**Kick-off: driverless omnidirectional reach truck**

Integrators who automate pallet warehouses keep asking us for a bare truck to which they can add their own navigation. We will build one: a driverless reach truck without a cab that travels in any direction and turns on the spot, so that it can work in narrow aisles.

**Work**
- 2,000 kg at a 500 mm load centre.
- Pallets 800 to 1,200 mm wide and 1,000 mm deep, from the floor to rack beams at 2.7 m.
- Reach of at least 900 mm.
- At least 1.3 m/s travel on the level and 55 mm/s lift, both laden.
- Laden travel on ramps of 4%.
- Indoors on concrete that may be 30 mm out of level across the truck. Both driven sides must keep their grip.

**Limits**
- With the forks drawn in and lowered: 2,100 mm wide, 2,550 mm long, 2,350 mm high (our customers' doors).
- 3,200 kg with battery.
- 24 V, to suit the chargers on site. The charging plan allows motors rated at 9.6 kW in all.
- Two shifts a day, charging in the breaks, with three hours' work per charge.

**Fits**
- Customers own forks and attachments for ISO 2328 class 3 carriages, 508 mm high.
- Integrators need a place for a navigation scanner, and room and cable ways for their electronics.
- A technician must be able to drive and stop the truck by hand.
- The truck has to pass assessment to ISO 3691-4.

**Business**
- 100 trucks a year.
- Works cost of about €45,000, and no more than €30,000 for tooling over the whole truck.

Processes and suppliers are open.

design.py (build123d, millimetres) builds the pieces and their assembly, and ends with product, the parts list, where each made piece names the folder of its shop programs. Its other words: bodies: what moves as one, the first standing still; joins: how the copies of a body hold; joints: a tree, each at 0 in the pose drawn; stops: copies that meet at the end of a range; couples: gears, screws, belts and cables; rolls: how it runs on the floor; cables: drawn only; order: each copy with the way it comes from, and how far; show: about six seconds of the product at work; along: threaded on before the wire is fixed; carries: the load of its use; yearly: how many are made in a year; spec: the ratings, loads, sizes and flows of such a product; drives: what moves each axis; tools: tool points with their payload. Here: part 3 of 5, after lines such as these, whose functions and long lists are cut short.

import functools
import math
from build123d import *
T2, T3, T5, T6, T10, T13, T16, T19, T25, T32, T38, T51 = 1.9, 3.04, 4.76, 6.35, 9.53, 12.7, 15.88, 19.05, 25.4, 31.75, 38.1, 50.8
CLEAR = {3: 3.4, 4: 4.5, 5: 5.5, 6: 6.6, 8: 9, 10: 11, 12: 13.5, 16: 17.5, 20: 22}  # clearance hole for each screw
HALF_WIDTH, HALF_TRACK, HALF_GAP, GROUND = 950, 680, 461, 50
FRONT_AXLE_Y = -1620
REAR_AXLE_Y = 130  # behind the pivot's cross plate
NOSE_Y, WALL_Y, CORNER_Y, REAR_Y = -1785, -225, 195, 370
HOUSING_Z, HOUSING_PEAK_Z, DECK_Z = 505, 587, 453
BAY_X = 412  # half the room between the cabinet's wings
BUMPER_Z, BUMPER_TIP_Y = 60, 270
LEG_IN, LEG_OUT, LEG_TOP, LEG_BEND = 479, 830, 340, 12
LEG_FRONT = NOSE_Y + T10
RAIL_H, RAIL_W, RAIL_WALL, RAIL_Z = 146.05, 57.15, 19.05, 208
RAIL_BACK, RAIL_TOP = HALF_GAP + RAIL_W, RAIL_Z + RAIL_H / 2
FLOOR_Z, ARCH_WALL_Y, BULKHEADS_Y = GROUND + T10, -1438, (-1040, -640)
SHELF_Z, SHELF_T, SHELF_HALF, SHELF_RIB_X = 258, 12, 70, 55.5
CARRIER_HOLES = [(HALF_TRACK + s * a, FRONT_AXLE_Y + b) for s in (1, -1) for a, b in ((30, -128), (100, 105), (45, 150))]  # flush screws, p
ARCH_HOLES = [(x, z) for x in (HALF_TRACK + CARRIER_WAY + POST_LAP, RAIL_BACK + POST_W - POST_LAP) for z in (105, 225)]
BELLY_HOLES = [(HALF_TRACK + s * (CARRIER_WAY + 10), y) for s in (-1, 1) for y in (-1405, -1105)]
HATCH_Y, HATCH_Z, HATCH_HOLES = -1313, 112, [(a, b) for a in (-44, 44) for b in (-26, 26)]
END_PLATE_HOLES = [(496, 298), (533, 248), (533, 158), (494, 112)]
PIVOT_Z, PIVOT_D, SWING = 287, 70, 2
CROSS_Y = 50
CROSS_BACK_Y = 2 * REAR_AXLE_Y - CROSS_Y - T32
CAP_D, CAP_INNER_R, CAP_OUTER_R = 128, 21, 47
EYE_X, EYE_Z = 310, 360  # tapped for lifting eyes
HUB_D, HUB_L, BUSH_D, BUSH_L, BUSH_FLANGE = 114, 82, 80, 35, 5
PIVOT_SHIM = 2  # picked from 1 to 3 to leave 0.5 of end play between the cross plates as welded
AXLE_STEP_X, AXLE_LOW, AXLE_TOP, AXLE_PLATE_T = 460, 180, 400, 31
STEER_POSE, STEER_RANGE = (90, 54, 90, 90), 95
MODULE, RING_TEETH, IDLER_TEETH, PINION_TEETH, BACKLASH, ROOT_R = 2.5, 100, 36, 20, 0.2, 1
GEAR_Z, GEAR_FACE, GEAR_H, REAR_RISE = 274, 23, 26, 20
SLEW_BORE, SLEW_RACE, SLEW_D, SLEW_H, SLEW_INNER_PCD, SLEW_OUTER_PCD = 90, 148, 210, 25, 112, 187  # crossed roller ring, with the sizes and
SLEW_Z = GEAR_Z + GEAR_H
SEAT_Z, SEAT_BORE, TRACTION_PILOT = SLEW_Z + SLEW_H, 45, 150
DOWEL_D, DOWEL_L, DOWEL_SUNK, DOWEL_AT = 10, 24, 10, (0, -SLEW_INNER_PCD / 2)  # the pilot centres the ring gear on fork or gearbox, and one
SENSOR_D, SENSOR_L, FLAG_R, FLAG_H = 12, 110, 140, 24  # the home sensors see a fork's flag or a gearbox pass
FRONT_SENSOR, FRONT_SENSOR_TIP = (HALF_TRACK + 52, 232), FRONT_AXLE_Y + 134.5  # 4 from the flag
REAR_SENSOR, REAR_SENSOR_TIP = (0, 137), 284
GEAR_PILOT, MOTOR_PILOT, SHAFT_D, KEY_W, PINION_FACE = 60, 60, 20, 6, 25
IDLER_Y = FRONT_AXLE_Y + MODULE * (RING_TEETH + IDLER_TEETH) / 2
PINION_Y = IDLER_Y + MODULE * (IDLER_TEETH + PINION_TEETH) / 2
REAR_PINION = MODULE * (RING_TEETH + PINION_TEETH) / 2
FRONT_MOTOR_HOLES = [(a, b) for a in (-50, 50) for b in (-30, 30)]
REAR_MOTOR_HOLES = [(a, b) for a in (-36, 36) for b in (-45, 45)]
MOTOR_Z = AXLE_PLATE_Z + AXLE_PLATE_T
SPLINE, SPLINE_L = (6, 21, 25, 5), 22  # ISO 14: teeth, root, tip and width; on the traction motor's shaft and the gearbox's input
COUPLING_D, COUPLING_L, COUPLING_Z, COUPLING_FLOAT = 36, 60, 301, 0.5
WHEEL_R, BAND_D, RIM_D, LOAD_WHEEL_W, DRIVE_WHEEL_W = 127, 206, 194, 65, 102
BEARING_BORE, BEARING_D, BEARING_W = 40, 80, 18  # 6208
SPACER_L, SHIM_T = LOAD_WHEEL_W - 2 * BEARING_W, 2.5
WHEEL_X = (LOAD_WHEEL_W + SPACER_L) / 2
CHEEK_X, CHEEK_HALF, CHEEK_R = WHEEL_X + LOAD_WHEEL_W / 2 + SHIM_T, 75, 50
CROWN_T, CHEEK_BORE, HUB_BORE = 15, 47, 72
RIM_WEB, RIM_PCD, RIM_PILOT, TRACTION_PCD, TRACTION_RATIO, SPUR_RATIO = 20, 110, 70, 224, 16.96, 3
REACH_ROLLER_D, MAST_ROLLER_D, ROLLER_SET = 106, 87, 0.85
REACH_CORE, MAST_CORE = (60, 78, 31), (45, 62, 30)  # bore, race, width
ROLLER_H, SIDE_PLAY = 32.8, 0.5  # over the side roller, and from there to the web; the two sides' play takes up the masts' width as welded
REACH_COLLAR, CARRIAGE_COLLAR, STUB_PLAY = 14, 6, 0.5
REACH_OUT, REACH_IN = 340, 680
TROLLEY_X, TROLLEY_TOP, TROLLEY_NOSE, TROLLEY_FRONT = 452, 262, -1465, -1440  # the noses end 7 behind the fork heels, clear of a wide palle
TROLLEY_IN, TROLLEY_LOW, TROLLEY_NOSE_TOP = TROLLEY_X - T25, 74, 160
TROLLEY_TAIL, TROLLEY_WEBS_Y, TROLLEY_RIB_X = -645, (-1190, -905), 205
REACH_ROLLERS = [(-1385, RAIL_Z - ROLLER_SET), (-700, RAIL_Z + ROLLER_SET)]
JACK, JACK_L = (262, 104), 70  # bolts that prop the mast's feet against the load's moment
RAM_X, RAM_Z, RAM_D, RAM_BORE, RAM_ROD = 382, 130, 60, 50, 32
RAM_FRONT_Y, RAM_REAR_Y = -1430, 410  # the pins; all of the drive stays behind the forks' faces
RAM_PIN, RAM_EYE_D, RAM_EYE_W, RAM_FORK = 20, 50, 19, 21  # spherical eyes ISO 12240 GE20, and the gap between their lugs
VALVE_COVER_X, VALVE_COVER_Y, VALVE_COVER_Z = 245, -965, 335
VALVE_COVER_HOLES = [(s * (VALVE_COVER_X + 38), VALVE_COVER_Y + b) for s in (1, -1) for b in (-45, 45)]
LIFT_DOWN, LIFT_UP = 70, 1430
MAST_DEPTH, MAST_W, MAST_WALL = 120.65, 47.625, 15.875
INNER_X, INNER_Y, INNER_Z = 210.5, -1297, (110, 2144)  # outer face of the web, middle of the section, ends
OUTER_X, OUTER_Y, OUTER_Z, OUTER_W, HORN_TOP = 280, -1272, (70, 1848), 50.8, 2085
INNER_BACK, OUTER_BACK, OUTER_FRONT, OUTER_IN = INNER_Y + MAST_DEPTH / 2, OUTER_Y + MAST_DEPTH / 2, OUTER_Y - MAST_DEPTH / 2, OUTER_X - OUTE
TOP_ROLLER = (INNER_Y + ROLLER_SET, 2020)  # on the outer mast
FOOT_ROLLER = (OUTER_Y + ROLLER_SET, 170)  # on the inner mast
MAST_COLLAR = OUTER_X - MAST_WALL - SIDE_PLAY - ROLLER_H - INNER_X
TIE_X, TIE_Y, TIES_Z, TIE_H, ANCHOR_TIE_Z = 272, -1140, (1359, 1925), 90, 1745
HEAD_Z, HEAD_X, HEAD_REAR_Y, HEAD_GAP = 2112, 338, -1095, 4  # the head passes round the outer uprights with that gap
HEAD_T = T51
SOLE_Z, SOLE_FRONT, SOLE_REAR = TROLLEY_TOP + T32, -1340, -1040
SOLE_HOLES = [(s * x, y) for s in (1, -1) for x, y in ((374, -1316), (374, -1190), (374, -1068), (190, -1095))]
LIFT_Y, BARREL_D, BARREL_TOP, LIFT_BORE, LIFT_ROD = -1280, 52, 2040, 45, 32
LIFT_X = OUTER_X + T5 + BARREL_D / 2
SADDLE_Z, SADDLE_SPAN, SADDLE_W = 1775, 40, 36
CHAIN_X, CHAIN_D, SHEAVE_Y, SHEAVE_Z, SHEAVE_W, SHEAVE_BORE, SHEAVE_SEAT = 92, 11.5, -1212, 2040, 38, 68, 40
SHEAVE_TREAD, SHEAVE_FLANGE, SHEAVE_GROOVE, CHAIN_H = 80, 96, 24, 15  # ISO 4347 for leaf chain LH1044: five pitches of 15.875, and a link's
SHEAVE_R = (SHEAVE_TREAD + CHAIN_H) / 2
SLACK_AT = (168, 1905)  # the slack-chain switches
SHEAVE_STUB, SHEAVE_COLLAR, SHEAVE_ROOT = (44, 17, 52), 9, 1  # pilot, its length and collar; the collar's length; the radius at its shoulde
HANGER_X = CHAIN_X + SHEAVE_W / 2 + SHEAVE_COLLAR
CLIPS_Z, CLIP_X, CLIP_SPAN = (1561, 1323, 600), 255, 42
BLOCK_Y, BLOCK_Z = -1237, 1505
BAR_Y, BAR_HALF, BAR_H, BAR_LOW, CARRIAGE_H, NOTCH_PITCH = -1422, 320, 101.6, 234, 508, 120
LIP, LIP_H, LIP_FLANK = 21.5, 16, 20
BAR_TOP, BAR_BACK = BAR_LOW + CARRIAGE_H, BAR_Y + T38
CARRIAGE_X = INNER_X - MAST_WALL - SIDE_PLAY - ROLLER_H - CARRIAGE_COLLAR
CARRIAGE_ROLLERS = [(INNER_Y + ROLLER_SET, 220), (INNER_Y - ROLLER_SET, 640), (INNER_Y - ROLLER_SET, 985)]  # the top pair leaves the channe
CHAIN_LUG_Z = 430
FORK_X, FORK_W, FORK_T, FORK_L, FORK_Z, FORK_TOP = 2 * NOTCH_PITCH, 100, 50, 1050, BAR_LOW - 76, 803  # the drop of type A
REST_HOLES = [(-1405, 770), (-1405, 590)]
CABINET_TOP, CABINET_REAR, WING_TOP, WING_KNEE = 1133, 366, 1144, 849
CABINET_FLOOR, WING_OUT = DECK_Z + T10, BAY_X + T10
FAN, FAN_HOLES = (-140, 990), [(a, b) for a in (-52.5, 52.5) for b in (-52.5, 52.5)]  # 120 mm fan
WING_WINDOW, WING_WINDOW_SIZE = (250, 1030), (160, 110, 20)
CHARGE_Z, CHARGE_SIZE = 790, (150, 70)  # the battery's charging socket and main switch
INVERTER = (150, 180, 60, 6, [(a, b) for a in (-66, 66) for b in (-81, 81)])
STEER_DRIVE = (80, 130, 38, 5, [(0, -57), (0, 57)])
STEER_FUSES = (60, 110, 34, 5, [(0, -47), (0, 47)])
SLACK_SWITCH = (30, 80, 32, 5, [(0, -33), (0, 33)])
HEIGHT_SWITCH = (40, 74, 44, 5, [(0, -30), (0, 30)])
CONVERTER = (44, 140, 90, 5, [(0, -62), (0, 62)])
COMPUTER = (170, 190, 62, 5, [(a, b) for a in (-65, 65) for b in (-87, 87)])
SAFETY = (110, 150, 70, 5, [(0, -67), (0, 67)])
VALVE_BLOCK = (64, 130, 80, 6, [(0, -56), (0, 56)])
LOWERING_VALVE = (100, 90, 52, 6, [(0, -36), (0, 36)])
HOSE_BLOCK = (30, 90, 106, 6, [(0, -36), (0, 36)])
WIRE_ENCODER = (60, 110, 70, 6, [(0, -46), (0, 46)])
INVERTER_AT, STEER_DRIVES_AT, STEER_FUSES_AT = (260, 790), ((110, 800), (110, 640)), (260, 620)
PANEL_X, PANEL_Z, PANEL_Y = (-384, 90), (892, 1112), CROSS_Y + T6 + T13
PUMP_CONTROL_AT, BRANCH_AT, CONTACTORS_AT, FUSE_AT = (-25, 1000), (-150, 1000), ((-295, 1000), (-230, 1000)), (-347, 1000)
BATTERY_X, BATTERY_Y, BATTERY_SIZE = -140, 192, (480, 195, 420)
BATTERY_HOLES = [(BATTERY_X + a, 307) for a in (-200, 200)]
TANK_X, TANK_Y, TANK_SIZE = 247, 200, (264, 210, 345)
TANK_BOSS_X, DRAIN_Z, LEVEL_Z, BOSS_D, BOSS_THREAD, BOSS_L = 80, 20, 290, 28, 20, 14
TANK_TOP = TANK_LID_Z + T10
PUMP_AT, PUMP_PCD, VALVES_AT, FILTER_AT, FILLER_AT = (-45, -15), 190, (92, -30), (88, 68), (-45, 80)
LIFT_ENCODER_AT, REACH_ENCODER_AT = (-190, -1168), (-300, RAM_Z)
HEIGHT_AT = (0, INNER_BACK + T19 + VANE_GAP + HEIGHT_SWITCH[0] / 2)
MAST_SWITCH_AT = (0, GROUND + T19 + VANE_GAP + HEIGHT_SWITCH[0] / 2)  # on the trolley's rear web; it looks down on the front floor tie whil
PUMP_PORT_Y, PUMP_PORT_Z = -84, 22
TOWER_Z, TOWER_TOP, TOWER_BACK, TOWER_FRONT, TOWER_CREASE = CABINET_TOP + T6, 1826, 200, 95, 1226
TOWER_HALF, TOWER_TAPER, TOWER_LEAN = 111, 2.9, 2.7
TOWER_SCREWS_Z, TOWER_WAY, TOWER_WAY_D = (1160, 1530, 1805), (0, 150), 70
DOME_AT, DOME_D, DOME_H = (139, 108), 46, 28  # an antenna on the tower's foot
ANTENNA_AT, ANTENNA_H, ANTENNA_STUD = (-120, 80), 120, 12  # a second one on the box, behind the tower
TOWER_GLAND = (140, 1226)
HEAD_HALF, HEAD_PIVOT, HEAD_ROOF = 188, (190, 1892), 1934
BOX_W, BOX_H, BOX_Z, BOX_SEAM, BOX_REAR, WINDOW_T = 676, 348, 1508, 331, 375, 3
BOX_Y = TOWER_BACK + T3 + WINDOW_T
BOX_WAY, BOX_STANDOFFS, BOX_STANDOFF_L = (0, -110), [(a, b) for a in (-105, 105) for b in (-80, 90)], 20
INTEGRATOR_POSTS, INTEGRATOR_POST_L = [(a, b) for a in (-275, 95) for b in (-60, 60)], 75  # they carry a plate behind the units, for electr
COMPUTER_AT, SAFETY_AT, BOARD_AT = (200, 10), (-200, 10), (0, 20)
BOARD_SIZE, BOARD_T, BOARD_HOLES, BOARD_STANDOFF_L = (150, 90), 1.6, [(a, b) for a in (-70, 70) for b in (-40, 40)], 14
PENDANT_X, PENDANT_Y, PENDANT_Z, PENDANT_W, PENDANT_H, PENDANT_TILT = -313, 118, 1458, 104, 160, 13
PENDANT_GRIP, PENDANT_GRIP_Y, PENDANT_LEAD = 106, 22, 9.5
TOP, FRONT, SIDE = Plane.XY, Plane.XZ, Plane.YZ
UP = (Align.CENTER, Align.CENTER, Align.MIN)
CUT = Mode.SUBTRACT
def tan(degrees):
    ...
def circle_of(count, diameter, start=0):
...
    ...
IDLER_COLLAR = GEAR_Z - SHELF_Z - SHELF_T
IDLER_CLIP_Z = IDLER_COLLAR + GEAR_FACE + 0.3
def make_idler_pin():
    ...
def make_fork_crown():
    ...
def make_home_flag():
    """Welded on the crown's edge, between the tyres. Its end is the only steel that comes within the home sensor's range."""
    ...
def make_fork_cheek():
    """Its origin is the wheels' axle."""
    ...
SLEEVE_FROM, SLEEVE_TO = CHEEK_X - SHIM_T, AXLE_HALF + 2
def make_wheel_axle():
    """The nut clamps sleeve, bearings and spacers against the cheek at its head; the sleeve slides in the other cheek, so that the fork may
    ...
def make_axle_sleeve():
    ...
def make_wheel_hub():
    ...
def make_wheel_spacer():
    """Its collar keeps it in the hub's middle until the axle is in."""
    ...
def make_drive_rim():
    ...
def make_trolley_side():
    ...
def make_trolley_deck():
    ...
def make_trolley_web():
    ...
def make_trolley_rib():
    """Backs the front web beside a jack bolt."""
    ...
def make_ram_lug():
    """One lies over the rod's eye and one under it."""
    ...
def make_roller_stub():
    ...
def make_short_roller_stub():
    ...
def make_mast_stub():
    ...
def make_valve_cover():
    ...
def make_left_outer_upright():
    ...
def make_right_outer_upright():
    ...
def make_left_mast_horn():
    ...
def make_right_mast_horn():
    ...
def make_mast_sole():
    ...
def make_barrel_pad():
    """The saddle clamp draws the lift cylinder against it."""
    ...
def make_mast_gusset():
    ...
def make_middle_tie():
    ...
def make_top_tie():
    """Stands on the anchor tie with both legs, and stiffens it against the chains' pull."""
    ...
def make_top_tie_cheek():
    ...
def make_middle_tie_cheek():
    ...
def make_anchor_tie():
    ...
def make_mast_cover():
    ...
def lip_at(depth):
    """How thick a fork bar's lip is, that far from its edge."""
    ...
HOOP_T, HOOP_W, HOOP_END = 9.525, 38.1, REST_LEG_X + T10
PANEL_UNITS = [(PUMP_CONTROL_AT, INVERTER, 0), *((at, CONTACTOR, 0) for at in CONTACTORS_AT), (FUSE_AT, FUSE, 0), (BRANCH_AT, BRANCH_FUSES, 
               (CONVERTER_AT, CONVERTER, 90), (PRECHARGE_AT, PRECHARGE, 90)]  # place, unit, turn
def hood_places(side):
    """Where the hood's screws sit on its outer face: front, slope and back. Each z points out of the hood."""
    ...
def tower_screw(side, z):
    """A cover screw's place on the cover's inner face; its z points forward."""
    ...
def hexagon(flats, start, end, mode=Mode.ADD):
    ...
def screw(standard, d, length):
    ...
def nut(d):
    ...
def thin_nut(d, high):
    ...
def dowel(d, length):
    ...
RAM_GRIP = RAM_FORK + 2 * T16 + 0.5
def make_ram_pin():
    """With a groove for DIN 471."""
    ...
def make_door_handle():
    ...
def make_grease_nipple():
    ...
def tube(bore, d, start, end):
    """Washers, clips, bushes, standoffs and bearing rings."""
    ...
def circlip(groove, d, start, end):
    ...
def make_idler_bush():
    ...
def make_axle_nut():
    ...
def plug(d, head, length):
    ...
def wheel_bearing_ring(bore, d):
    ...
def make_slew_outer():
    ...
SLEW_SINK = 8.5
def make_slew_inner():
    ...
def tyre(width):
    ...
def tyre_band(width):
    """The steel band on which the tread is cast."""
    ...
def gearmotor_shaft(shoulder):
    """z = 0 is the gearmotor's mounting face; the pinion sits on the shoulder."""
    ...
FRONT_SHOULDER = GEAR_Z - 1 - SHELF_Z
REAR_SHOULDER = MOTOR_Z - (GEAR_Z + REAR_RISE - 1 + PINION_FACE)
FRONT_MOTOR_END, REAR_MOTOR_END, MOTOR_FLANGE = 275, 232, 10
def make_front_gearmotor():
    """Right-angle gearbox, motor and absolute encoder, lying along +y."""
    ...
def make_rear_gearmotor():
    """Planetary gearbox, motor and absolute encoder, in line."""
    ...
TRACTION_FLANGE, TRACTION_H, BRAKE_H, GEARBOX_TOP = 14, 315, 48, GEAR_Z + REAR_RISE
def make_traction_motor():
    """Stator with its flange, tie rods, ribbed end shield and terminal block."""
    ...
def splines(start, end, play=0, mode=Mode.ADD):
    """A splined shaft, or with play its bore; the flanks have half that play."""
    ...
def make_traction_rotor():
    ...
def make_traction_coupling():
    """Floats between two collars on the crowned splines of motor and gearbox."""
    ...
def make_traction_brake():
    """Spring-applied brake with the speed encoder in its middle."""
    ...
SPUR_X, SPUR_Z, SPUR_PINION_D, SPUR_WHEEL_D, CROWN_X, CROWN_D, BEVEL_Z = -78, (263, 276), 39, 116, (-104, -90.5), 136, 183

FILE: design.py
def make_drive_gearbox():
    """Spur stage above the wheel, bevel stage beside it; the origin is on the floor under the steering axis."""
    axle = SIDE.shift_origin((0, 0, WHEEL_R))
    with BuildPart() as p:
        pins(TOP, [(0, 0)], 150, 260, GEARBOX_TOP)
        pins(TOP, [(SPUR_X, 0)], SPUR_WHEEL_D + 14, 260, 280)
        extrude(outline(TOP.offset(WHEEL_R), [(-58, -58), (-58, 58), (-135, 40, 20), (-135, -40, 20)]), 260 - WHEEL_R)
        pins(axle, [(0, 0)], 160, -135, -56)
        pins(axle, [(0, 0)], 130, -56, -27)
        pins(axle, [(0, 0)], 60.2, -120, 0, CUT)
        pins(axle, [(0, 0)], CROWN_D + 0.2, CROWN_X[0] - 0.1, CROWN_X[1] + 0.1, CUT)
        pins(TOP, [(SPUR_X, 0)], 24.2, BEVEL_Z - 0.1, SPUR_Z[0], CUT)
        pins(TOP, [(SPUR_X, 0)], SPUR_WHEEL_D + 0.2, *SPUR_Z, CUT)
        pins(TOP, [(0, 0)], SPUR_PINION_D + 2, *SPUR_Z, CUT)
        pins(TOP, [(0, 0)], 34.2, SPUR_Z[1], GEARBOX_TOP, CUT)
        pins(TOP, [(0, 0)], GEAR_PILOT, GEARBOX_TOP - 4.5, GEARBOX_TOP, CUT)
        pins(TOP, circle_of(6, SLEW_INNER_PCD), 8, GEARBOX_TOP - 16, GEARBOX_TOP, CUT)
        pins(TOP, [DOWEL_AT], DOWEL_D - 0.02, GEARBOX_TOP - DOWEL_SUNK, GEARBOX_TOP, CUT)
    return p.part


def make_gearbox_input():
    """The spur pinion, with a splined end for the coupling."""
    low, high, collar = SPUR_Z[0] + 0.1, SPUR_Z[1] - 0.1, COUPLING_Z - COUPLING_FLOAT
    with BuildPart() as p:
        lathe([(0, low), (SPUR_PINION_D, low), (SPUR_PINION_D, high), (34, high), (34, collar), (0, collar)])
        splines(collar, collar + SPLINE_L)
    return p.part


def make_gearbox_countershaft():
    """Spur wheel above, bevel pinion below."""
    low, high = SPUR_Z[0] + 0.1, SPUR_Z[1] - 0.1
    with BuildPart() as p:
        lathe([(0, BEVEL_Z), (24, BEVEL_Z, 2), (24, low), (SPUR_WHEEL_D, low), (SPUR_WHEEL_D, high), (0, high)])
    return p.part


def make_gearbox_hub():
    """Crown wheel, shaft and wheel flange."""
    web, (back, face) = RIM_WEB / 2, CROWN_X
    with BuildPart() as p:
        lathe([(0, -119.9), (60, -119.9), (60, back), (CROWN_D, back), (CROWN_D, face), (60, face), (60, -26), (140, -26), (140, -web), (RIM_PILOT - 0.05, -web), (RIM_PILOT - 0.05, web, 1), (0, web)])
        holes(TOP, circle_of(5, RIM_PCD), 12, 26)
    return p.part


def roller_core(bore, race, width):
    """Inner ring and side roller of a combined bearing; z = 0 lies on its stub's collar."""
    with BuildPart() as p:
        lathe([(bore, 0), (race, 0), (race, width), (30, width), (26, ROLLER_H), (0, ROLLER_H), (0, 27), (bore, 27)])
    return p.part


def roller(d, core):
    _, race, width = core
    with BuildPart() as p:
        ring(race + 0.2, d, 0.5, width, 1)
    return p.part


# ---------------------------------------------------------------- bought: hydraulics and forks

PISTON, RAM_PISTON, RAM_GLAND = 40, 32, 36
RAM_BACK, RAM_FLOOR = 30, 38  # from the rear pin to the cap's two faces
RAM_L = RAM_FLOOR + REACH_IN + REACH_OUT + RAM_PISTON + RAM_GLAND
RAM_PORTS, RAM_PORT_X, RAM_PIPE_X = (105, 145), 52, 40


def make_reach_barrel():
    """z runs forward from the rear pin. From each of the two ports a welded pipe leads along the tube: one to the cap, one to the gland."""
    with BuildPart() as p:
        lathe([(0, RAM_BACK), (RAM_D, RAM_BACK, 1), (RAM_D, RAM_L, 2), (0, RAM_L)])
        extrude(outline(SIDE, symmetric([(RAM_EYE_D / 2, -RAM_EYE_D / 2, 24), (RAM_EYE_D / 2, RAM_BACK)])), RAM_EYE_W / 2, both=True)
        holes(SIDE, [(0, 0)], RAM_PIN)
        for port, end in zip(RAM_PORTS, (RAM_FLOOR + 4, RAM_L - RAM_GLAND - 4)):
            pins(SIDE, [(0, port)], 24, -RAM_PORT_X, -RAM_BORE / 2)
            pins(SIDE, [(0, end)], 20, -RAM_PIPE_X - 8, -RAM_BORE / 2)
            pins(TOP, [(-RAM_PIPE_X, 0)], 12, *sorted((port, end)))
        pins(TOP, [(0, 0)], RAM_BORE, RAM_FLOOR, RAM_L - RAM_GLAND, CUT)
        pins(TOP, [(0, 0)], RAM_ROD + 0.1, RAM_FLOOR, RAM_L, CUT)
    return p.part


def make_reach_rod():
    low, pin, half = RAM_FLOOR + REACH_IN, RAM_REAR_Y - RAM_FRONT_Y, RAM_EYE_D / 2
    with BuildPart() as p:
        lathe([(0, low), (RAM_BORE - 0.1, low), (RAM_BORE - 0.1, low + RAM_PISTON), (RAM_ROD, low + RAM_PISTON), (RAM_ROD, pin - half - 3), (0, pin - half - 3)])
        extrude(outline(FRONT, symmetric([(12, pin - half - 3), (half, pin - 10), (half, pin + half, 24)])), RAM_EYE_W / 2, both=True)
        holes(FRONT, [(0, pin)], RAM_PIN)
    return p.part


LIFT_GLAND_Z = BARREL_TOP - 50
LIFT_PISTON_Z = LIFT_GLAND_Z - LIFT_UP - PISTON
LIFT_PORTS_Z = (SOLE_Z + 22, BARREL_TOP - 75)


def make_lift_barrel():
    floor = LIFT_PISTON_Z - LIFT_DOWN
    with BuildPart() as p:
        lathe([(0, SOLE_Z), (BARREL_D, SOLE_Z, 1), (BARREL_D, BARREL_TOP, 2), (LIFT_ROD + 0.1, BARREL_TOP), (LIFT_ROD + 0.1, LIFT_GLAND_Z),
               (LIFT_BORE, LIFT_GLAND_Z), (LIFT_BORE, floor), (0, floor)])
        pins(FRONT, [(0, z) for z in LIFT_PORTS_Z], 20, -38, -23)
        blind(Plane.YX.offset(-SOLE_Z), [(0, 0)], 10, 24)
    return p.part


def make_lift_rod():
    with BuildPart() as p:
        lathe([(0, LIFT_PISTON_Z), (LIFT_BORE - 0.1, LIFT_PISTON_Z), (LIFT_BORE - 0.1, LIFT_PISTON_Z + PISTON), (LIFT_ROD, LIFT_PISTON_Z + PISTON), (LIFT_ROD, HEAD_Z, 1), (0, HEAD_Z)])
        blind(TOP.offset(HEAD_Z), [(0, 0)], 10, 24)
    return p.part


def make_saddle_clamp():
    """Its feet lie on z = 0, the barrel along y."""
    r, centre, foot, half = BARREL_D / 2, LIFT_X - OUTER_X, SADDLE_SPAN + 9, SADDLE_W / 2
    with BuildPart() as p:
        extrude(panel(TOP, -foot, foot, -half, half, 3), 2)
        block(-r - 2, r + 2, -half, half, 0, centre)
        pins(FRONT, [(0, centre)], BARREL_D + 4, -half, half)
        block(-r, r, -half, half, 0, centre, CUT)
        holes(FRONT, [(0, centre)], BARREL_D)
        holes(TOP, [(-SADDLE_SPAN, 0), (SADDLE_SPAN, 0)], CLEAR[6], 3)
    return p.part


ANCHOR_THREAD, ANCHOR_HEAD, ANCHOR_RISE = 165, 42, 50  # each can be drawn in by 35, which takes up 3.9 % of a chain at its two ends


def make_chain_anchor():
    with BuildPart() as p:
        lathe([(0, -ANCHOR_THREAD), (16, -ANCHOR_THREAD, 1), (16, 0), (0, 0)])
        extrude(panel(SIDE, -11, 11, 0, ANCHOR_HEAD, 5), 13, both=True)
    return p.part

def make_fork():
    """z = 0 is the blade's underside, y = 0 the back of the shank."""
    tip, top, upper, lower, hook = -FORK_T - FORK_L, FORK_TOP - FORK_Z, BAR_TOP - FORK_Z, BAR_LOW - FORK_Z, 37.5
    with BuildPart() as p:
        extrude(outline(SIDE, [(tip, FORK_T), (tip, FORK_T - 10), (-470, 0), (0, 0, 55), (0, top), (-FORK_T, top), (-FORK_T, FORK_T, 18)]), FORK_W / 2, both=True)
        extrude(outline(TOP, symmetric([(FORK_W / 2 + 1, 10), (FORK_W / 2 + 1, tip + 110), (FORK_W / 2 - 5, tip, 42)])), top, mode=Mode.INTERSECT)
        extrude(outline(SIDE, [(0, upper), (LIP + 0.3, upper), (lip_at(15) + 0.3, upper - 15), (hook, upper - 15), (hook, upper + 22), (0, upper + 44)]), FORK_W / 2, both=True)
        extrude(outline(SIDE, [(0, lower - 0.3), (LIP + 0.3, lower - 0.3), (lip_at(10) + 0.3, lower + 10), (hook, lower + 10), (hook, lower - 12), (0, lower - 24)]), FORK_W / 2, both=True)
        pins(TOP, [(0, 11)], 16.4, upper, top, CUT)
    return p.part


def make_fork_pin():
    with BuildPart() as p:
        lathe([(0, 0), (16, 0, 1), (16, 62), (10, 66), (10, 72), (18, 74), (18, 80, 2), (0, 80)])
    return p.part


PUMP_MOTOR_H = 235


def make_pump_motor():
    """The pump delivers through the port on its flange."""
    with BuildPart() as p:
        lathe([(0, -6), (125, -6, 1), (125, 0), (156, 0), (156, 12), (136, 12), (136, 190), (152, 190), (152, PUMP_MOTOR_H, 4), (0, PUMP_MOTOR_H)])
        with Locations(Pos(0, 0, 6)), PolarLocations(PUMP_PCD / 2 - 6, 4, 45):
            Box(34, 24, 12)
        holes(TOP, circle_of(4, PUMP_PCD, 45), CLEAR[8], 12)
        with Locations(Pos(0, 0, 212)), PolarLocations(76, 9, -120, 240, endpoint=True):
            Box(10, 11, 28, mode=CUT)
        block(-98, -70, -32, 32, 196, 228)
        block(-13, 13, PUMP_PORT_Y - 10, -60, 0, PUMP_PORT_Z + 12)
    return p.part


def make_gear_pump():
    """Hangs under the motor in the oil, with its suction pipe and strainer."""
    with BuildPart() as p:
        extrude(panel(TOP.offset(-6), -42, 42, -40, 40, 10), -110)
        pins(TOP, [(0, 0)], 24, -260, -116)
        pins(TOP, [(0, 0)], 60, -335, -260)
    return p.part


def tank_fitting(d, high, deep):
    with BuildPart() as p:
        lathe([(0, -deep), (20, -deep), (20, -14), (24, -12), (24, 0), (d, 0), (d, high, 4), (0, high)])
    return p.part


def make_tank_boss():
    """z = 0 lies on the tank's wall."""
    with BuildPart() as p:
        lathe([(BOSS_THREAD, -T3), (BOSS_THREAD + 4, -T3), (BOSS_THREAD + 4, 0), (BOSS_D, 0), (BOSS_D, BOSS_L, 0.5), (BOSS_THREAD, BOSS_L)])
    return p.part


def tank_plug(glass=0):
    with BuildPart() as p:
        lathe([(0, -12), (BOSS_THREAD, -12, 1), (BOSS_THREAD, 0), (26, 0), (26, 2), (0, 2)])
        hexagon(22, 2, 9)
        if glass:
            pins(TOP, [(0, 0)], glass, 6, 9, CUT)
    return p.part


ELBOW_OUT, ELBOW_DROP, ELBOW_IN = 22, 95, 24


def make_hose_elbow():
    """A bulkhead elbow with its hose sleeve; z points out of the wall, the sleeve hangs toward -y."""
    with BuildPart() as p:
        lathe([(0, -ELBOW_IN), (13, -ELBOW_IN), (13, -19), (16, -17), (16, ELBOW_OUT), (0, ELBOW_OUT)])
        hexagon(22, 0, 7)
        block(-9, 9, -12, 9, ELBOW_OUT - 9, ELBOW_OUT + 9)
        for d, start, end in ((15, 12, 34), (23, 34, 50), (19, 50, ELBOW_DROP)):
            pins(FRONT, [(0, ELBOW_OUT)], d, start, end)
    return p.part


# ---------------------------------------------------------------- bought: electrics

UNIT_BASE = 4


def unit(size, lower=0, narrower=0):
    """A case on a flat base with screw holes at both ends; z points away from what carries it. The case may stand back behind its terminals."""
    width, height, depth, thread, spots = size
    with BuildPart() as p:
        extrude(panel(TOP, -width / 2, width / 2, -height / 2, height / 2, 4), UNIT_BASE)
        extrude(panel(TOP, narrower - width / 2, width / 2 - narrower, 17 - height / 2, height / 2 - 17, 4), depth - lower)
        holes(TOP, spots, CLEAR[thread], UNIT_BASE)
    return p.part


def ribs(count, pitch, length, low, high):
    with Locations(Pos(0, 0, low)), GridLocations(pitch, 0, count, 1):
        Box(3, length, high - low, align=UP)


INVERTER_POLES, INVERTER_PHASES, INVERTER_SOCKETS = [(45, 35), (-45, 35)], [(k, -20) for k in (-20, 0, 20)], (63, -55)


def make_inverter():
    """Studs for plus, minus and the motor, between two signal sockets."""
    depth = INVERTER[2]
    with BuildPart() as p:
        add(unit(INVERTER, 10))
        pins(TOP, INVERTER_POLES, 22, depth - 10, depth)
        pins(TOP, INVERTER_PHASES, 16, depth - 10, depth)
        for y in INVERTER_SOCKETS:
            block(-62, 62, y - 7, y + 7, depth - 10, depth)
    return p.part


def make_steering_drive():
    width, _, depth = STEER_DRIVE[:3]
    with BuildPart() as p:
        add(unit(STEER_DRIVE, 5, 10))
        pins(SIDE, [(0, 22)], 18, -width / 2, width / 2)
        ribs(7, 8, 88, depth - 5, depth)
    return p.part


def switchgear(size, *pads):
    """With copper pads, each from one y to another; a pad for several outgoing ways also gives their number."""
    width, depth = size[0], size[2]
    with BuildPart() as p:
        add(unit(size, 12))
        for low, high, *ways in pads:
            count = ways[0] if ways else 1
            with Locations(Pos(0, (low + high) / 2, depth - 12)), GridLocations(width / count, 0, count, 1):
                Box(width / count - 4, high - low, 12, align=UP)
    return p.part


def make_slack_switch():
    reach = SLACK_AT[0] - CHAIN_X
    lean = TIE_Y - SHEAVE_Y - SHEAVE_R - CHAIN_H / 2 - 9
    with BuildPart() as p:
        add(unit(SLACK_SWITCH))
        pins(SIDE, [(0, lean)], 6, -reach, 0)
        pins(SIDE, [(0, lean)], 18, -reach - 13, -reach + 13)
    return p.part


def make_home_sensor():
    with BuildPart() as p:
        lathe([(0, 0), (SENSOR_D, 0, 0.6), (SENSOR_D, SENSOR_L, 0.6), (0, SENSOR_L)])
    return p.part


def antenna(corners, stud):
    with BuildPart() as p:
        lathe([(0, -stud), (ANTENNA_STUD, -stud, 0.6), (ANTENNA_STUD, 0), (0, 0)])
        revolve(outline(FRONT, [(0, 0), *corners, (0, corners[-1][1])]), Axis.Z)
    return p.part


DOME_STUD_L, ROD_STUD_L = 22, 12


def make_dome_antenna():
    return antenna([(DOME_D / 2, 0), (DOME_D / 2, DOME_H, 17)], DOME_STUD_L)


def make_rod_antenna():
    return antenna([(14, 0), (14, 16), (9, 26), (8, ANTENNA_H, 6)], ROD_STUD_L)


def make_converter():
    depth = CONVERTER[2]
    with BuildPart() as p:
        add(unit(CONVERTER, 6))
        block(-16, 16, -46, 46, depth - 6, depth)
    return p.part


def make_vehicle_computer():
    with BuildPart() as p:
        add(unit(COMPUTER, 10))
        ribs(16, 10, 146, COMPUTER[2] - 10, COMPUTER[2])
    return p.part


def make_safety_controller():
    depth = SAFETY[2]
    with BuildPart() as p:
        add(unit(SAFETY, 12))
        for x in (-36, 0, 36):
            block(x - 16, x + 16, -40, 40, depth - 12, depth)
    return p.part


def make_valve_block():
    """With four coils, for the lift valve, the lowering valve and the reach valve's two sides, and the elbow of its pressure port."""
    half = VALVE_BLOCK[0] / 2
    with BuildPart() as p:
        add(unit(VALVE_BLOCK))
        pins(SIDE, [(y, z) for y in (-16, 16) for z in (30, 62)], 28, -half - 26, -half + 2)
        block(2 - half, 22 - half, PUMP_AT[1] + PUMP_PORT_Y - VALVES_AT[1] - 10, -40, PUMP_PORT_Z - 12, PUMP_PORT_Z + 12)
    return p.part


BATTERY_POLES = (-90, 90)


def make_battery():
    """Its charging socket and main switch look out through the door; two handles draw it out over the floor onto a lift table."""
    w, d, h = BATTERY_SIZE
    ears = about((-BATTERY_X, -BATTERY_Y), BATTERY_HOLES)
    with BuildPart() as p:
        extrude(panel(TOP, -w / 2, w / 2, -d / 2, d / 2, 6), h)
        for x, y in ears:
            extrude(panel(TOP, x - 25, x + 25, d / 2 - 10, y + 14, 5), T6)
            add(facing((math.copysign(110, x), d / 2, 150), BEHIND) * Rot(0, 0, 90) * make_door_handle())
        holes(TOP, ears, CLEAR[8])
        for x in BATTERY_POLES:
            block(x - 28, x + 28, 35, 65, h, h + 10)
        face, z, (across, high) = FRONT.offset(BATTERY_Y - CABINET_REAR), CHARGE_Z - CABINET_FLOOR, CHARGE_SIZE
        extrude(panel(face, -across / 2, across / 2, z - high / 2, z + high / 2, 6), CABINET_REAR - BATTERY_Y)
        window(face, (-28, z), 70, 34, 6, 30)
        pins(face, [(44, z)], 36, -8, 0)
    return p.part


def make_fan():
    with BuildPart() as p:
        extrude(panel(TOP, -60, 60, -60, 60, 6), 25)
        holes(TOP, [(0, 0)], 114)
        pins(TOP, [(0, 0)], 42, 0, 25)
        with Locations(Pos(0, 0, 12)), PolarLocations(39, 7):
            Box(40, 18, 2, rotation=(35, 0, 0))
        holes(TOP, FAN_HOLES, CLEAR[4])
    return p.part


FAN_GUARD_T = 1.6


def make_fan_guard():
    with BuildPart() as p:
        for d in range(30, 115, 14):
            add(tube(d - 4, d, 0, FAN_GUARD_T))
        with PolarLocations(0, 2, 45, 180):
            Box(150, 3, FAN_GUARD_T, align=UP)
        pins(TOP, FAN_HOLES, 10, 0, FAN_GUARD_T)
        holes(TOP, FAN_HOLES, CLEAR[4])
    return p.part


PENDANT_FACE = Plane(origin=(0, 0, 0), x_dir=(1, 0, 0), z_dir=(0, -1, -tan(PENDANT_TILT)))
PENDANT_KEYS = [(22, 124), (-22, 82), (22, 82), (-22, 40), (22, 40)]
PENDANT_STOP = (-22, 124)


def make_pendant():
    """The origin is the lower edge of its front."""
    lean = PENDANT_H * tan(PENDANT_TILT)
    with BuildPart() as p:
        extrude(outline(SIDE, [(0, 0, 4), (60, 0, 4), (66, 26, 6), (34, PENDANT_H + 8, 6), (-lean, PENDANT_H, 6)]), PENDANT_W / 2, both=True)
        loft([panel(TOP.offset(z), -w, w, PENDANT_GRIP_Y - d, PENDANT_GRIP_Y + d, 8) for z, w, d in ((-PENDANT_GRIP, 16, 13), (0, 23, 17))])
    return p.part


def make_pendant_face():
    with BuildPart() as p:
        extrude(panel(PENDANT_FACE, -44, 44, 10, 152, 5), 1)
    return p.part


def make_pendant_boot():
    """The rubber sleeve that keeps the lead from kinking."""
    with BuildPart() as p:
        lathe([(PENDANT_LEAD, -55), (PENDANT_LEAD + 3, -55), (19, 0), (PENDANT_LEAD, 0)])
    return p.part


def key(d, high):
    with BuildPart() as p:
        lathe([(0, 1), (d - 6, 1), (d - 6, high - 7), (d, high - 7), (d, high, 2), (0, high)])
    return p.part


# ---------------------------------------------------------------- places

def facing(point, way):
    """A place whose z points that way; if that is level, its y points up."""
    across = Vector(0, 0, 1).cross(Vector(way))
    return Plane(origin=point, x_dir=across if across.length else (1, 0, 0), z_dir=way).location


def on(places, points, z=0):
    return [place * Pos(*point, z) for place in places for point in points]


def pair_x(x, t):
    """Left and right, for a plate that lies across x from x outward."""
    return [Pos(x, 0, 0), Pos(-x - t, 0, 0)]


def pair_y(y, t):
    return [Pos(0, y, 0), Pos(0, y + t, 0) * Rot(0, 0, 180)]


def pair_z(z, t):
    return [Pos(0, 0, z), Pos(0, 0, z + t) * Rot(0, 180, 0)]


def copies(places, piece):
    return [place * piece for place in places]


SIDES = (1, -1)
ABOVE, BELOW, AHEAD, BEHIND = (0, 0, 1), (0, 0, -1), (0, -1, 0), (0, 1, 0)
OUTWARD = [(s, 0, 0) for s in SIDES]
STATION_AT = [(s * HALF_TRACK, y, rise) for y, rise in ((FRONT_AXLE_Y, 0), (REAR_AXLE_Y, REAR_RISE)) for s in SIDES]
FIXED = [Pos(*at) for at in STATION_AT]
STEERED = [place * Rot(0, 0, angle) for place, angle in zip(FIXED, STEER_POSE)]
ON_FLOOR = [place * Pos(0, 0, -at[2]) for place, at in zip(STEERED, STATION_AT)]
AXLES = [place * Pos(0, 0, WHEEL_R) * Rot(0, -90, 0) for place in ON_FLOOR[:2]]  # z toward the nut
LOAD_WHEELS = [axle * Pos(0, 0, s * WHEEL_X) for axle in AXLES for s in SIDES]
WHEEL_BEARINGS = [wheel * Pos(0, 0, z) for wheel in LOAD_WHEELS for z in (SPACER_L / 2, -LOAD_WHEEL_W / 2)]
DRIVE_WHEELS = [place * Pos(0, 0, WHEEL_R) * Rot(0, 90, 0) for place in ON_FLOOR[2:]]
COUNTERSHAFTS = on(ON_FLOOR[2:], [(SPUR_X, 0)])
AXLE_ENDS = [Pos(s * HALF_TRACK, REAR_AXLE_Y, MOTOR_Z) * Rot(0, 0, 90 - 90 * s) for s in SIDES]
FRONT_MOTORS = [Pos(s * HALF_TRACK, PINION_Y, SHELF_Z) for s in SIDES]
REAR_MOTORS = [place * Pos(REAR_PINION, 0, 0) * Rot(180, 0, 0) for place in AXLE_ENDS]
MOTOR_SHAFTS = [*FRONT_MOTORS, *(place * Rot(0, 0, 180 / PINION_TEETH) for place in REAR_MOTORS)]
PINIONS = [place * Pos(0, 0, z) for place, z in zip(MOTOR_SHAFTS, (FRONT_SHOULDER, FRONT_SHOULDER, REAR_SHOULDER, REAR_SHOULDER))]
IDLERS = [Pos(s * HALF_TRACK, IDLER_Y, GEAR_Z) * Rot(0, 0, 180 / IDLER_TEETH) for s in SIDES]
PIVOT = facing((0, CROSS_Y, PIVOT_Z), AHEAD)
HUB = facing((0, REAR_AXLE_Y, PIVOT_Z), AHEAD)
SHELF_RIBS = [Pos(s * HALF_TRACK, 0, 0) * side for s in SIDES for side in pair_x(SHELF_RIB_X, T10)]
ARCH_POSTS = [Pos(x, 0, 0) * pair_y(ARCH_WALL_Y + T10, T10)[turned] for x, turned in ((LEG_OUT - T10, 0), (RAIL_BACK, 1), (T10 - LEG_OUT, 1), (-RAIL_BACK, 0))]
SENSORS = [*(facing((s * FRONT_SENSOR[0], FRONT_SENSOR_TIP, FRONT_SENSOR[1]), BEHIND) for s in SIDES), *on(AXLE_ENDS, [REAR_SENSOR], REAR_SENSOR_TIP - MOTOR_Z)]
SENSOR_NUTS = [*(facing((s * FRONT_SENSOR[0], ARCH_WALL_Y, FRONT_SENSOR[1]), AHEAD) for s in SIDES), *on(AXLE_ENDS, [REAR_SENSOR])]
RAM = facing((RAM_X, RAM_REAR_Y, RAM_Z), AHEAD)
RAM_LUGS = (RAM_FORK / 2, -RAM_FORK / 2 - T16)
RAM_PINS = [facing((RAM_X + RAM_FORK / 2 + T16, RAM_REAR_Y, RAM_Z), OUTWARD[0]), Pos(RAM_X, RAM_FRONT_Y, RAM_Z + RAM_FORK / 2 + T16)]
JACKS = [facing((x, OUTER_BACK + JACK_L, z), BEHIND) for x, z in symmetric([JACK])]
stubs = lambda x, spots, way=1: [facing((s * x, y, z), (way * s, 0, 0)) for s in SIDES for y, z in spots]
STUBS = [*stubs(TROLLEY_X, REACH_ROLLERS), *stubs(CARRIAGE_X, CARRIAGE_ROLLERS), *stubs(INNER_X, [FOOT_ROLLER]), *stubs(OUTER_X - MAST_WALL, [TOP_ROLLER], -1)]
ROLLERS = [*on(STUBS[:4], [(0, 0)], REACH_COLLAR), *on(STUBS[4:10], [(0, 0)], CARRIAGE_COLLAR), *on(STUBS[10:], [(0, 0)], MAST_COLLAR)]
SHEAVE_STUBS = [facing((s * HANGER_X, SHEAVE_Y, SHEAVE_Z), (-s, 0, 0)) for s in SIDES]
SHEAVES = on(SHEAVE_STUBS, [(0, 0)], SHEAVE_COLLAR + SHEAVE_W / 2)
CHAIN_SEATS = [((s * CHAIN_X, SHEAVE_Y + way * SHEAVE_R), z, t) for way, z, t in ((1, ANCHOR_TIE_Z, T38), (-1, CHAIN_LUG_Z, T32)) for s in SIDES]
ANCHORS = [Pos(*at, z + t + ANCHOR_RISE) for at, z, t in CHAIN_SEATS]
REST_BOLTS = [facing((s * HOOP_END, *at), (s, 0, 0)) for s in SIDES for at in REST_HOLES]
SADDLES = [facing((s * OUTER_X, LIFT_Y, SADDLE_Z), (s, 0, 0)) for s in SIDES]
HATCHES = [facing((s * LEG_OUT, HATCH_Y, HATCH_Z), (s, 0, 0)) for s in SIDES]
on_wings = lambda spots: [facing((s * WING_OUT, *at), (s, 0, 0)) for s in SIDES for at in spots]
on_panel = lambda at, turn=0: facing((at[0], PANEL_Y + T6, at[1]), BEHIND) * Rot(0, 0, turn)
BOX_PLATE_Y = BOX_Y + BOX_STANDOFF_L
INTEGRATOR_PLATE_Y = BOX_PLATE_Y + T6 + INTEGRATOR_POST_L
in_box = lambda at, y=BOX_PLATE_Y + T6: facing((at[0], y, BOX_Z + at[1]), BEHIND)
LID = Pos(TANK_X, TANK_Y, TANK_TOP)
INVERTERS = [*on_wings([INVERTER_AT]), on_panel(PUMP_CONTROL_AT)]
VALVES = LID * Pos(*VALVES_AT)
LOWERING = Pos(0, VALVE_COVER_Y, TROLLEY_TOP)
JUNCTION = facing((OUTER_X, BLOCK_Y, BLOCK_Z), (1, 0, 0))
ENCODERS = [facing((REACH_ENCODER_AT[0], REAR_Y - T38, REACH_ENCODER_AT[1]), AHEAD) * Rot(0, 0, 90), Pos(*LIFT_ENCODER_AT, SOLE_Z) * Rot(0, 0, 90)]
UNITS_M6 = [*((place, INVERTER) for place in INVERTERS), (VALVES, VALVE_BLOCK), (LOWERING, LOWERING_VALVE), (JUNCTION, HOSE_BLOCK), *((place, WIRE_ENCODER) for place in ENCODERS)]
SLACK_SWITCHES = [facing((s * SLACK_AT[0], TIE_Y, SLACK_AT[1]), AHEAD) * Rot(0, 0, 90 - 90 * s) for s in SIDES]
HEIGHT = Pos(*HEIGHT_AT, SOLE_Z) * Rot(0, 0, 90)
MAST_SWITCH = facing((MAST_SWITCH_AT[0], TROLLEY_WEBS_Y[1] + T25, MAST_SWITCH_AT[1]), BEHIND) * Rot(0, 0, 90)
UNITS_M5 = [*((place, STEER_DRIVE) for place in on_wings(STEER_DRIVES_AT)), *((place, STEER_FUSES) for place in on_wings([STEER_FUSES_AT])), *((place, SLACK_SWITCH) for place in SLACK_SWITCHES),
            *((on_panel(at, turn), size) for at, size, turn in PANEL_UNITS[1:]), (in_box(COMPUTER_AT), COMPUTER), (in_box(SAFETY_AT), SAFETY), (HEIGHT, HEIGHT_SWITCH), (MAST_SWITCH, HEIGHT_SWITCH)]
unit_screws = lambda units: [place * Pos(*spot, UNIT_BASE) for place, size in units for spot in size[4]]
BOARD = in_box(BOARD_AT, BOX_PLATE_Y + BOARD_STANDOFF_L)
FAN_PLACE = facing((FAN[0], CABINET_REAR, FAN[1]), AHEAD)
TOWER_SIDES = [Pos(s * TOWER_HALF, 0, TOWER_Z) * Rot(0, -s * TOWER_TAPER, 0) for s in SIDES]
TOWER_SCREWS = [tower_screw(s, z) for s in SIDES for z in TOWER_SCREWS_Z]
HEAD_LUGS = [facing((s * HEAD_HALF, *HEAD_PIVOT), (s, 0, 0)) for s in SIDES]
HOOD_SCREWS = [*hood_places(1), *hood_places(-1)]
WING_GUARDS = on_wings([WING_WINDOW])
CLIP_NUTS = [facing((CLIP_X + CLIP_SPAN, OUTER_FRONT + T3, z), BEHIND) for z in CLIPS_Z]
DOME, ROD = Pos(*DOME_AT, TOWER_Z), Pos(ANTENNA_AT[0], BOX_Y + ANTENNA_AT[1], BOX_Z + BOX_H / 2)
PENDANT = Pos(PENDANT_X, PENDANT_Y, PENDANT_Z)
LEAD_GLAND = TOWER_SIDES[1] * facing((0, TOWER_GLAND[0], TOWER_GLAND[1] - TOWER_Z), (-1, 0, 0))
forward = lambda y, points, mirror=(1,): [facing((s * x, y, z), AHEAD) for s in mirror for x, z in points]
rearward = lambda y, points: [facing((x, y, z), BEHIND) for x, z in points]
upward = lambda z, points: [Pos(x, y, z) for x, y in points]
TANK_BOSSES = rearward(TANK_Y + TANK_SIZE[1] / 2, [(TANK_X - TANK_BOSS_X, CABINET_FLOOR + T6 + z) for z in (DRAIN_Z, LEVEL_Z)])

if __name__ == "__main__":
    assembly = Compound(children=[
        Pos(0, 0, DECK_Z - T13) * make_deck(),  # Deck-1
        *copies([Pos(0, y, 0) for y in (CROSS_Y, CROSS_BACK_Y)], make_cross_plate()),  # Cross plate
        *copies(pair_x(BAY_X, T25), make_bay_side()),  # Bay side
        Pos(0, REAR_Y - T38, 0) * make_rear_wall(),  # Rear wall-1
        *copies(pair_y(WALL_Y, T13), make_housing_front()),  # Housing front
        make_left_housing_wall(),  # Left housing wall-1
        make_right_housing_wall(),  # Right housing wall-1
        *copies(pair_z(RAIL_TOP, T19), make_housing_gusset()),  # Housing gusset
        Pos(0, 0, BUMPER_Z) * make_bumper(),  # Bumper-1
        Pos(0, 0, GROUND) * make_front_floor_tie(),  # Front floor tie-1
        Pos(0, 0, GROUND) * make_rear_floor_tie(),  # Rear floor tie-1
        make_left_leg_skin(),  # Left leg skin-1
        make_right_leg_skin(),  # Right leg skin-1
        make_left_nose(),  # Left nose-1
        make_right_nose(),  # Right nose-1
        *copies([Pos(RAIL_BACK, LEG_FRONT, RAIL_Z) * Rot(-90, 0, 0), Pos(-RAIL_BACK, LEG_FRONT, RAIL_Z) * Rot(-90, 0, 180)], make_reach_rail()),  # Reach rail
        *copies(pair_x(RAIL_BACK - T10, T10), make_leg_keel()),  # Leg keel
        *copies(pair_z(FLOOR_Z, T25), make_leg_floor()),  # Leg floor
        *copies(ARCH_POSTS, make_arch_post()),  # Arch post
        *copies(pair_y(ARCH_WALL_Y, T10), make_arch_wall()),  # Arch wall
        *copies(forward(ARCH_WALL_Y, ARCH_HOLES, SIDES), screw("ISO7380", 6, 20)),  # Arch screw
        *copies([place for y in BULKHEADS_Y for place in pair_y(y, T10)], make_leg_bulkhead()),  # Leg bulkhead
        *copies(on(FIXED[:2], [(0, 0)], SHELF_Z), make_steering_shelf()),  # Steering shelf
        *copies(SHELF_RIBS, make_shelf_rib()),  # Shelf rib
        *copies(pair_z(DOUBLER_Z, T19), make_nose_doubler()),  # Nose doubler
        *copies(on(FIXED[:2], [(0, 0)], SEAT_Z), make_nose_seat()),  # Nose seat
        *copies([Pos(s * x, y, LEG_TOP) for s in SIDES for x, y in CARRIER_HOLES], screw("ISO10642", 10, 25)),  # Carrier screw
        *copies([Pos(RAM_X + x, 0, 0) for x in RAM_LUGS], make_ram_bracket()),  # Ram bracket
        *copies(pair_z(FLOOR_Z - T3, T3), make_belly_cover()),  # Belly cover
        *copies([facing((s * x, y, FLOOR_Z - T3), BELOW) for s in SIDES for x, y in BELLY_HOLES], screw("ISO7380", 6, 12)),  # Belly screw
        *copies([Pos(0, HATCH_Y, HATCH_Z) * place for place in pair_x(LEG_OUT, T6)], make_leg_hatch()),  # Leg hatch
        *copies(on(HATCHES, HATCH_HOLES, T6), screw("ISO7380", 6, 16)),  # Hatch screw
        *copies(pair_y(NOSE_Y - T10, T10), make_rail_end_plate()),  # Rail end plate
        *copies(forward(NOSE_Y - T10, END_PLATE_HOLES, SIDES), screw("ISO4017", 10, 20)),  # End plate bolt

        Pos(0, REAR_AXLE_Y - T51 / 2, 0) * make_axle_web(),  # Axle web-1
        HUB * make_axle_hub(),  # Axle hub-1
        *copies(pair_y(REAR_AXLE_Y - T51 / 2, T51), make_axle_knee()),  # Axle knee
        *copies(on(AXLE_ENDS, [(0, 0)], -AXLE_PLATE_T), make_axle_plate()),  # Axle plate
        *copies([HUB * Rot(turn, 0, 0) * Pos(0, 0, HUB_L / 2) for turn in (0, 180)], make_pivot_bush()),  # Pivot bush
        *copies([HUB * Rot(turn, 0, 0) * Pos(0, 0, HUB_L / 2 + BUSH_FLANGE) for turn in (0, 180)], tube(PIVOT_D + 0.2, 90, 0, PIVOT_SHIM)),  # Pivot shim
        PIVOT * make_pivot_pin(),  # Pivot pin-1
        PIVOT * make_pivot_cap(),  # Pivot cap-1
        *copies(on([PIVOT], [*circle_of(4, 2 * CAP_INNER_R, 45), *circle_of(4, 2 * CAP_OUTER_R)], T10), screw("ISO4762", 8, 25)),  # Cap screw
        PIVOT * make_grease_nipple(),  # Grease nipple-1
        *copies(forward(CROSS_Y, [(EYE_X, EYE_Z)], SIDES), screw("ISO4017", 20, 30)),  # Blanking bolt

        *copies(on(FIXED[:2], [(0, 0)], LEG_TOP), plug(SEAT_BORE + 1, 56, 10)),  # Seat plug
        *copies(on(FIXED, [(0, 0)], SLEW_Z), make_slew_outer()),  # Slewing outer ring
        *copies(on(STEERED, [(0, 0)], SLEW_Z), make_slew_inner()),  # Slewing inner ring
        *copies(on(FIXED[:2], circle_of(8, SLEW_OUTER_PCD, 22.5), LEG_TOP), screw("ISO10642", 8, 30)),  # Front ring screw
        *copies(on(AXLE_ENDS, circle_of(8, SLEW_OUTER_PCD, 22.5)), screw("ISO10642", 8, 45)),  # Rear ring screw
        *copies(on(STEERED, [(0, 0)], GEAR_Z), make_ring_gear()),  # Ring gear
        *copies(on(STEERED, circle_of(6, SLEW_INNER_PCD), SEAT_Z - SLEW_SINK), screw("ISO4762", 8, 55)),  # Gear screw
        *copies(on(STEERED, [DOWEL_AT], GEAR_Z - DOWEL_SUNK), dowel(DOWEL_D, DOWEL_L)),  # Gear dowel
        *copies(SENSORS, make_home_sensor()),  # Home sensor
        *copies(SENSOR_NUTS, thin_nut(SENSOR_D, 6)),  # Sensor nut
        *copies(IDLERS, make_idler()),  # Idler
        *copies(IDLERS, make_idler_bush()),  # Idler bush

        *copies(on(IDLERS, [(0, 0)], -IDLER_COLLAR), make_idler_pin()),  # Idler pin
        *copies(on(IDLERS, [(0, 0)], IDLER_CLIP_Z - IDLER_COLLAR), circlip(23.9, 31, 0.1, 1.3)),  # Idler clip
        *copies([facing((s * HALF_TRACK, IDLER_Y, SHELF_Z), BELOW) for s in SIDES], tube(10.5, 23, 0, 4)),  # Idler washer
        *copies([facing((s * HALF_TRACK, IDLER_Y, SHELF_Z - 4), BELOW) for s in SIDES], screw("ISO4762", 10, 25)),  # Idler screw
        *copies(FRONT_MOTORS, make_front_gearmotor()),  # Front gearmotor
        *copies(MOTOR_SHAFTS[:2], gearmotor_shaft(FRONT_SHOULDER)),  # Front gearmotor shaft
        *copies(REAR_MOTORS, make_rear_gearmotor()),  # Rear gearmotor
        *copies(MOTOR_SHAFTS[2:], gearmotor_shaft(REAR_SHOULDER)),  # Rear gearmotor shaft
        *copies([place * Rot(180, 0, 0) for place in on(FRONT_MOTORS, FRONT_MOTOR_HOLES, -MOTOR_FLANGE) + on(REAR_MOTORS, REAR_MOTOR_HOLES, -MOTOR_FLANGE)], screw("ISO4762", 8, 22)),  # Gearmotor screw
        *copies(PINIONS, make_pinion()),  # Pinion
        *copies(on(PINIONS, [(0, 0)], PINION_FACE), tube(8.4, 28, 0, 3)),  # Pinion washer
        *copies(on(PINIONS, [(0, 0)], PINION_FACE + 3), screw("ISO4762", 8, 20)),  # Pinion screw

        *copies(on(STEERED[:2], [(0, 0)], GEAR_Z - CROWN_T), make_fork_crown()),  # Fork crown
        *copies([place * Pos(0, 0, WHEEL_R) * side for place in STEERED[:2] for side in pair_x(CHEEK_X, T19)], make_fork_cheek()),  # Fork cheek
        *copies(STEERED[:2], make_home_flag()),  # Home flag
        *copies(AXLES, make_wheel_axle()),  # Wheel axle
        *copies(AXLES, make_axle_sleeve()),  # Axle sleeve
        *copies(on(AXLES, [(0, 0)], SLEEVE_TO), make_axle_nut()),  # Axle nut
        *copies([axle * Pos(0, 0, z) for axle in AXLES for z in (WHEEL_X, -WHEEL_X, 0)], make_wheel_spacer()),  # Wheel spacer
        *copies(on(AXLES, [(0, 0)], -CHEEK_X), tube(BEARING_BORE + 0.1, 50, 0, SHIM_T)),  # Wheel shim
        *copies(WHEEL_BEARINGS, wheel_bearing_ring(BEARING_BORE, 56)),  # Wheel bearing inner ring
        *copies(WHEEL_BEARINGS, wheel_bearing_ring(56.2, BEARING_D)),  # Wheel bearing outer ring
        *copies(LOAD_WHEELS, make_wheel_hub()),  # Wheel hub
        *copies(LOAD_WHEELS, tyre(LOAD_WHEEL_W)),  # Load tyre
        *copies(LOAD_WHEELS, tyre_band(LOAD_WHEEL_W)),  # Load tyre band

        *copies(ON_FLOOR[2:], make_drive_gearbox()),  # Drive gearbox
        *copies([place * Pos(0, 0, -MOTOR_Z) for place in AXLE_ENDS], make_gearbox_input()),  # Gearbox input
        *copies(COUNTERSHAFTS, make_gearbox_countershaft()),  # Gearbox countershaft
        *copies(DRIVE_WHEELS, make_gearbox_hub()),  # Gearbox hub
        *copies(DRIVE_WHEELS, make_drive_rim()),  # Drive rim
        *copies(DRIVE_WHEELS, tyre(DRIVE_WHEEL_W)),  # Drive tyre
        *copies(DRIVE_WHEELS, tyre_band(DRIVE_WHEEL_W)),  # Drive tyre band
        *copies(on(DRIVE_WHEELS, circle_of(5, RIM_PCD), RIM_WEB / 2), screw("ISO4017", 12, 35)),  # Wheel bolt
        *copies(on(AXLE_ENDS, [(0, 0)], COUPLING_Z - MOTOR_Z), make_traction_coupling()),  # Traction coupling
        *copies(AXLE_ENDS, make_traction_motor()),  # Traction motor
        *copies(AXLE_ENDS, make_traction_rotor()),  # Traction rotor
        *copies(on(AXLE_ENDS, [(0, 0)], TRACTION_H), make_traction_brake()),  # Traction brake
        *copies(on(AXLE_ENDS, circle_of(4, TRACTION_PCD, 45), TRACTION_FLANGE), screw("ISO4762", 10, 35)),  # Traction screw

        RAM * make_reach_barrel(),  # Reach barrel-1
        RAM * make_reach_rod(),  # Reach rod-1
        *copies(RAM_PINS, make_ram_pin()),  # Ram pin
        *copies(on(RAM_PINS, [(0, 0)], -RAM_GRIP), circlip(19, 28.4, -1.25, -0.05)),  # Ram clip
        *copies(pair_x(TROLLEY_IN, T25), make_trolley_side()),  # Trolley side
        Pos(0, 0, TROLLEY_TOP - T25) * make_trolley_deck(),  # Trolley deck-1
        *copies([Pos(0, y, 0) for y in TROLLEY_WEBS_Y], make_trolley_web()),  # Trolley web
        *copies(pair_x(TROLLEY_RIB_X, T25), make_trolley_rib()),  # Trolley rib
        *copies([Pos(0, 0, RAM_Z + z) for z in RAM_LUGS], make_ram_lug()),  # Ram lug
        *copies(STUBS[:4], make_roller_stub()),  # Roller stub
        *copies(STUBS[4:10], make_short_roller_stub()),  # Short roller stub
        *copies(STUBS[10:], make_mast_stub()),  # Mast stub
        *copies(ROLLERS[:4], roller_core(*REACH_CORE)),  # Reach roller core
        *copies(ROLLERS[:4], roller(REACH_ROLLER_D, REACH_CORE)),  # Reach roller
        *copies(ROLLERS[4:], roller_core(*MAST_CORE)),  # Mast roller core
        *copies(ROLLERS[4:], roller(MAST_ROLLER_D, MAST_CORE)),  # Mast roller
        LOWERING * make_valve_cover(),  # Valve cover-1
        *copies(upward(TROLLEY_TOP + T5, VALVE_COVER_HOLES), screw("ISO7380", 6, 12)),  # Valve cover screw
        LOWERING * unit(LOWERING_VALVE),  # Lowering valve-1

        Pos(OUTER_X, OUTER_Y, OUTER_Z[0]) * make_left_outer_upright(),  # Left outer upright-1
        Pos(-OUTER_X, OUTER_Y, OUTER_Z[0]) * Rot(0, 0, 180) * make_right_outer_upright(),  # Right outer upright-1
        Pos(OUTER_X, OUTER_BACK, OUTER_Z[1]) * Rot(0, 0, 180) * make_left_mast_horn(),  # Left mast horn-1
        Pos(-OUTER_X, OUTER_BACK, HORN_TOP) * Rot(180, 0, 0) * make_right_mast_horn(),  # Right mast horn-1
        Pos(0, 0, TROLLEY_TOP) * make_mast_sole(),  # Mast sole-1
        *copies(upward(SOLE_Z, SOLE_HOLES), screw("ISO4017", 16, 55)),  # Mast bolt
        *copies(JACKS, screw("ISO4017", 20, JACK_L)),  # Jack bolt
        *copies(rearward(TROLLEY_WEBS_Y[0] + T25, symmetric([JACK])), nut(20)),  # Jack nut
        *copies(pair_x(TIE_X - T19, T19), make_mast_gusset()),  # Mast gusset
        Pos(0, TIE_Y, 0) * make_middle_tie(),  # Middle tie-1
        Pos(0, TIE_Y, 0) * make_top_tie(),  # Top tie-1
        *copies(pair_x(TIE_X - T19, T19), make_middle_tie_cheek()),  # Middle tie cheek
        *copies(pair_x(TIE_X - T19, T19), make_top_tie_cheek()),  # Top tie cheek
        Pos(0, 0, ANCHOR_TIE_Z) * make_anchor_tie(),  # Anchor tie-1
        *copies(SLACK_SWITCHES, make_slack_switch()),  # Slack switch
        HEIGHT * unit(HEIGHT_SWITCH),  # Height switch-1
        MAST_SWITCH * unit(HEIGHT_SWITCH),  # Mast switch-1
        *copies([Pos(s * LIFT_X, LIFT_Y, 0) for s in SIDES], make_lift_barrel()),  # Lift barrel
        *copies([Pos(s * LIFT_X, LIFT_Y, 0) for s in SIDES], make_lift_rod()),  # Lift rod
        *copies([Pos(s * LIFT_X, LIFT_Y, HEAD_Z + HEAD_T) for s in SIDES], screw("ISO10642", 10, 70)),  # Rod screw
        *copies([facing((s * LIFT_X, LIFT_Y, TROLLEY_TOP), BELOW) for s in SIDES], screw("ISO10642", 10, 50)),  # Barrel foot screw
        *copies(SADDLES, make_barrel_pad()),  # Barrel pad
        *copies(SADDLES, make_saddle_clamp()),  # Saddle clamp
        *copies(on(SADDLES, [(-SADDLE_SPAN, 0), (SADDLE_SPAN, 0)], 2), screw("ISO4762", 6, 12)),  # Saddle screw
        JUNCTION * unit(HOSE_BLOCK),  # Hose block-1
        make_mast_cover(),  # Mast cover-1
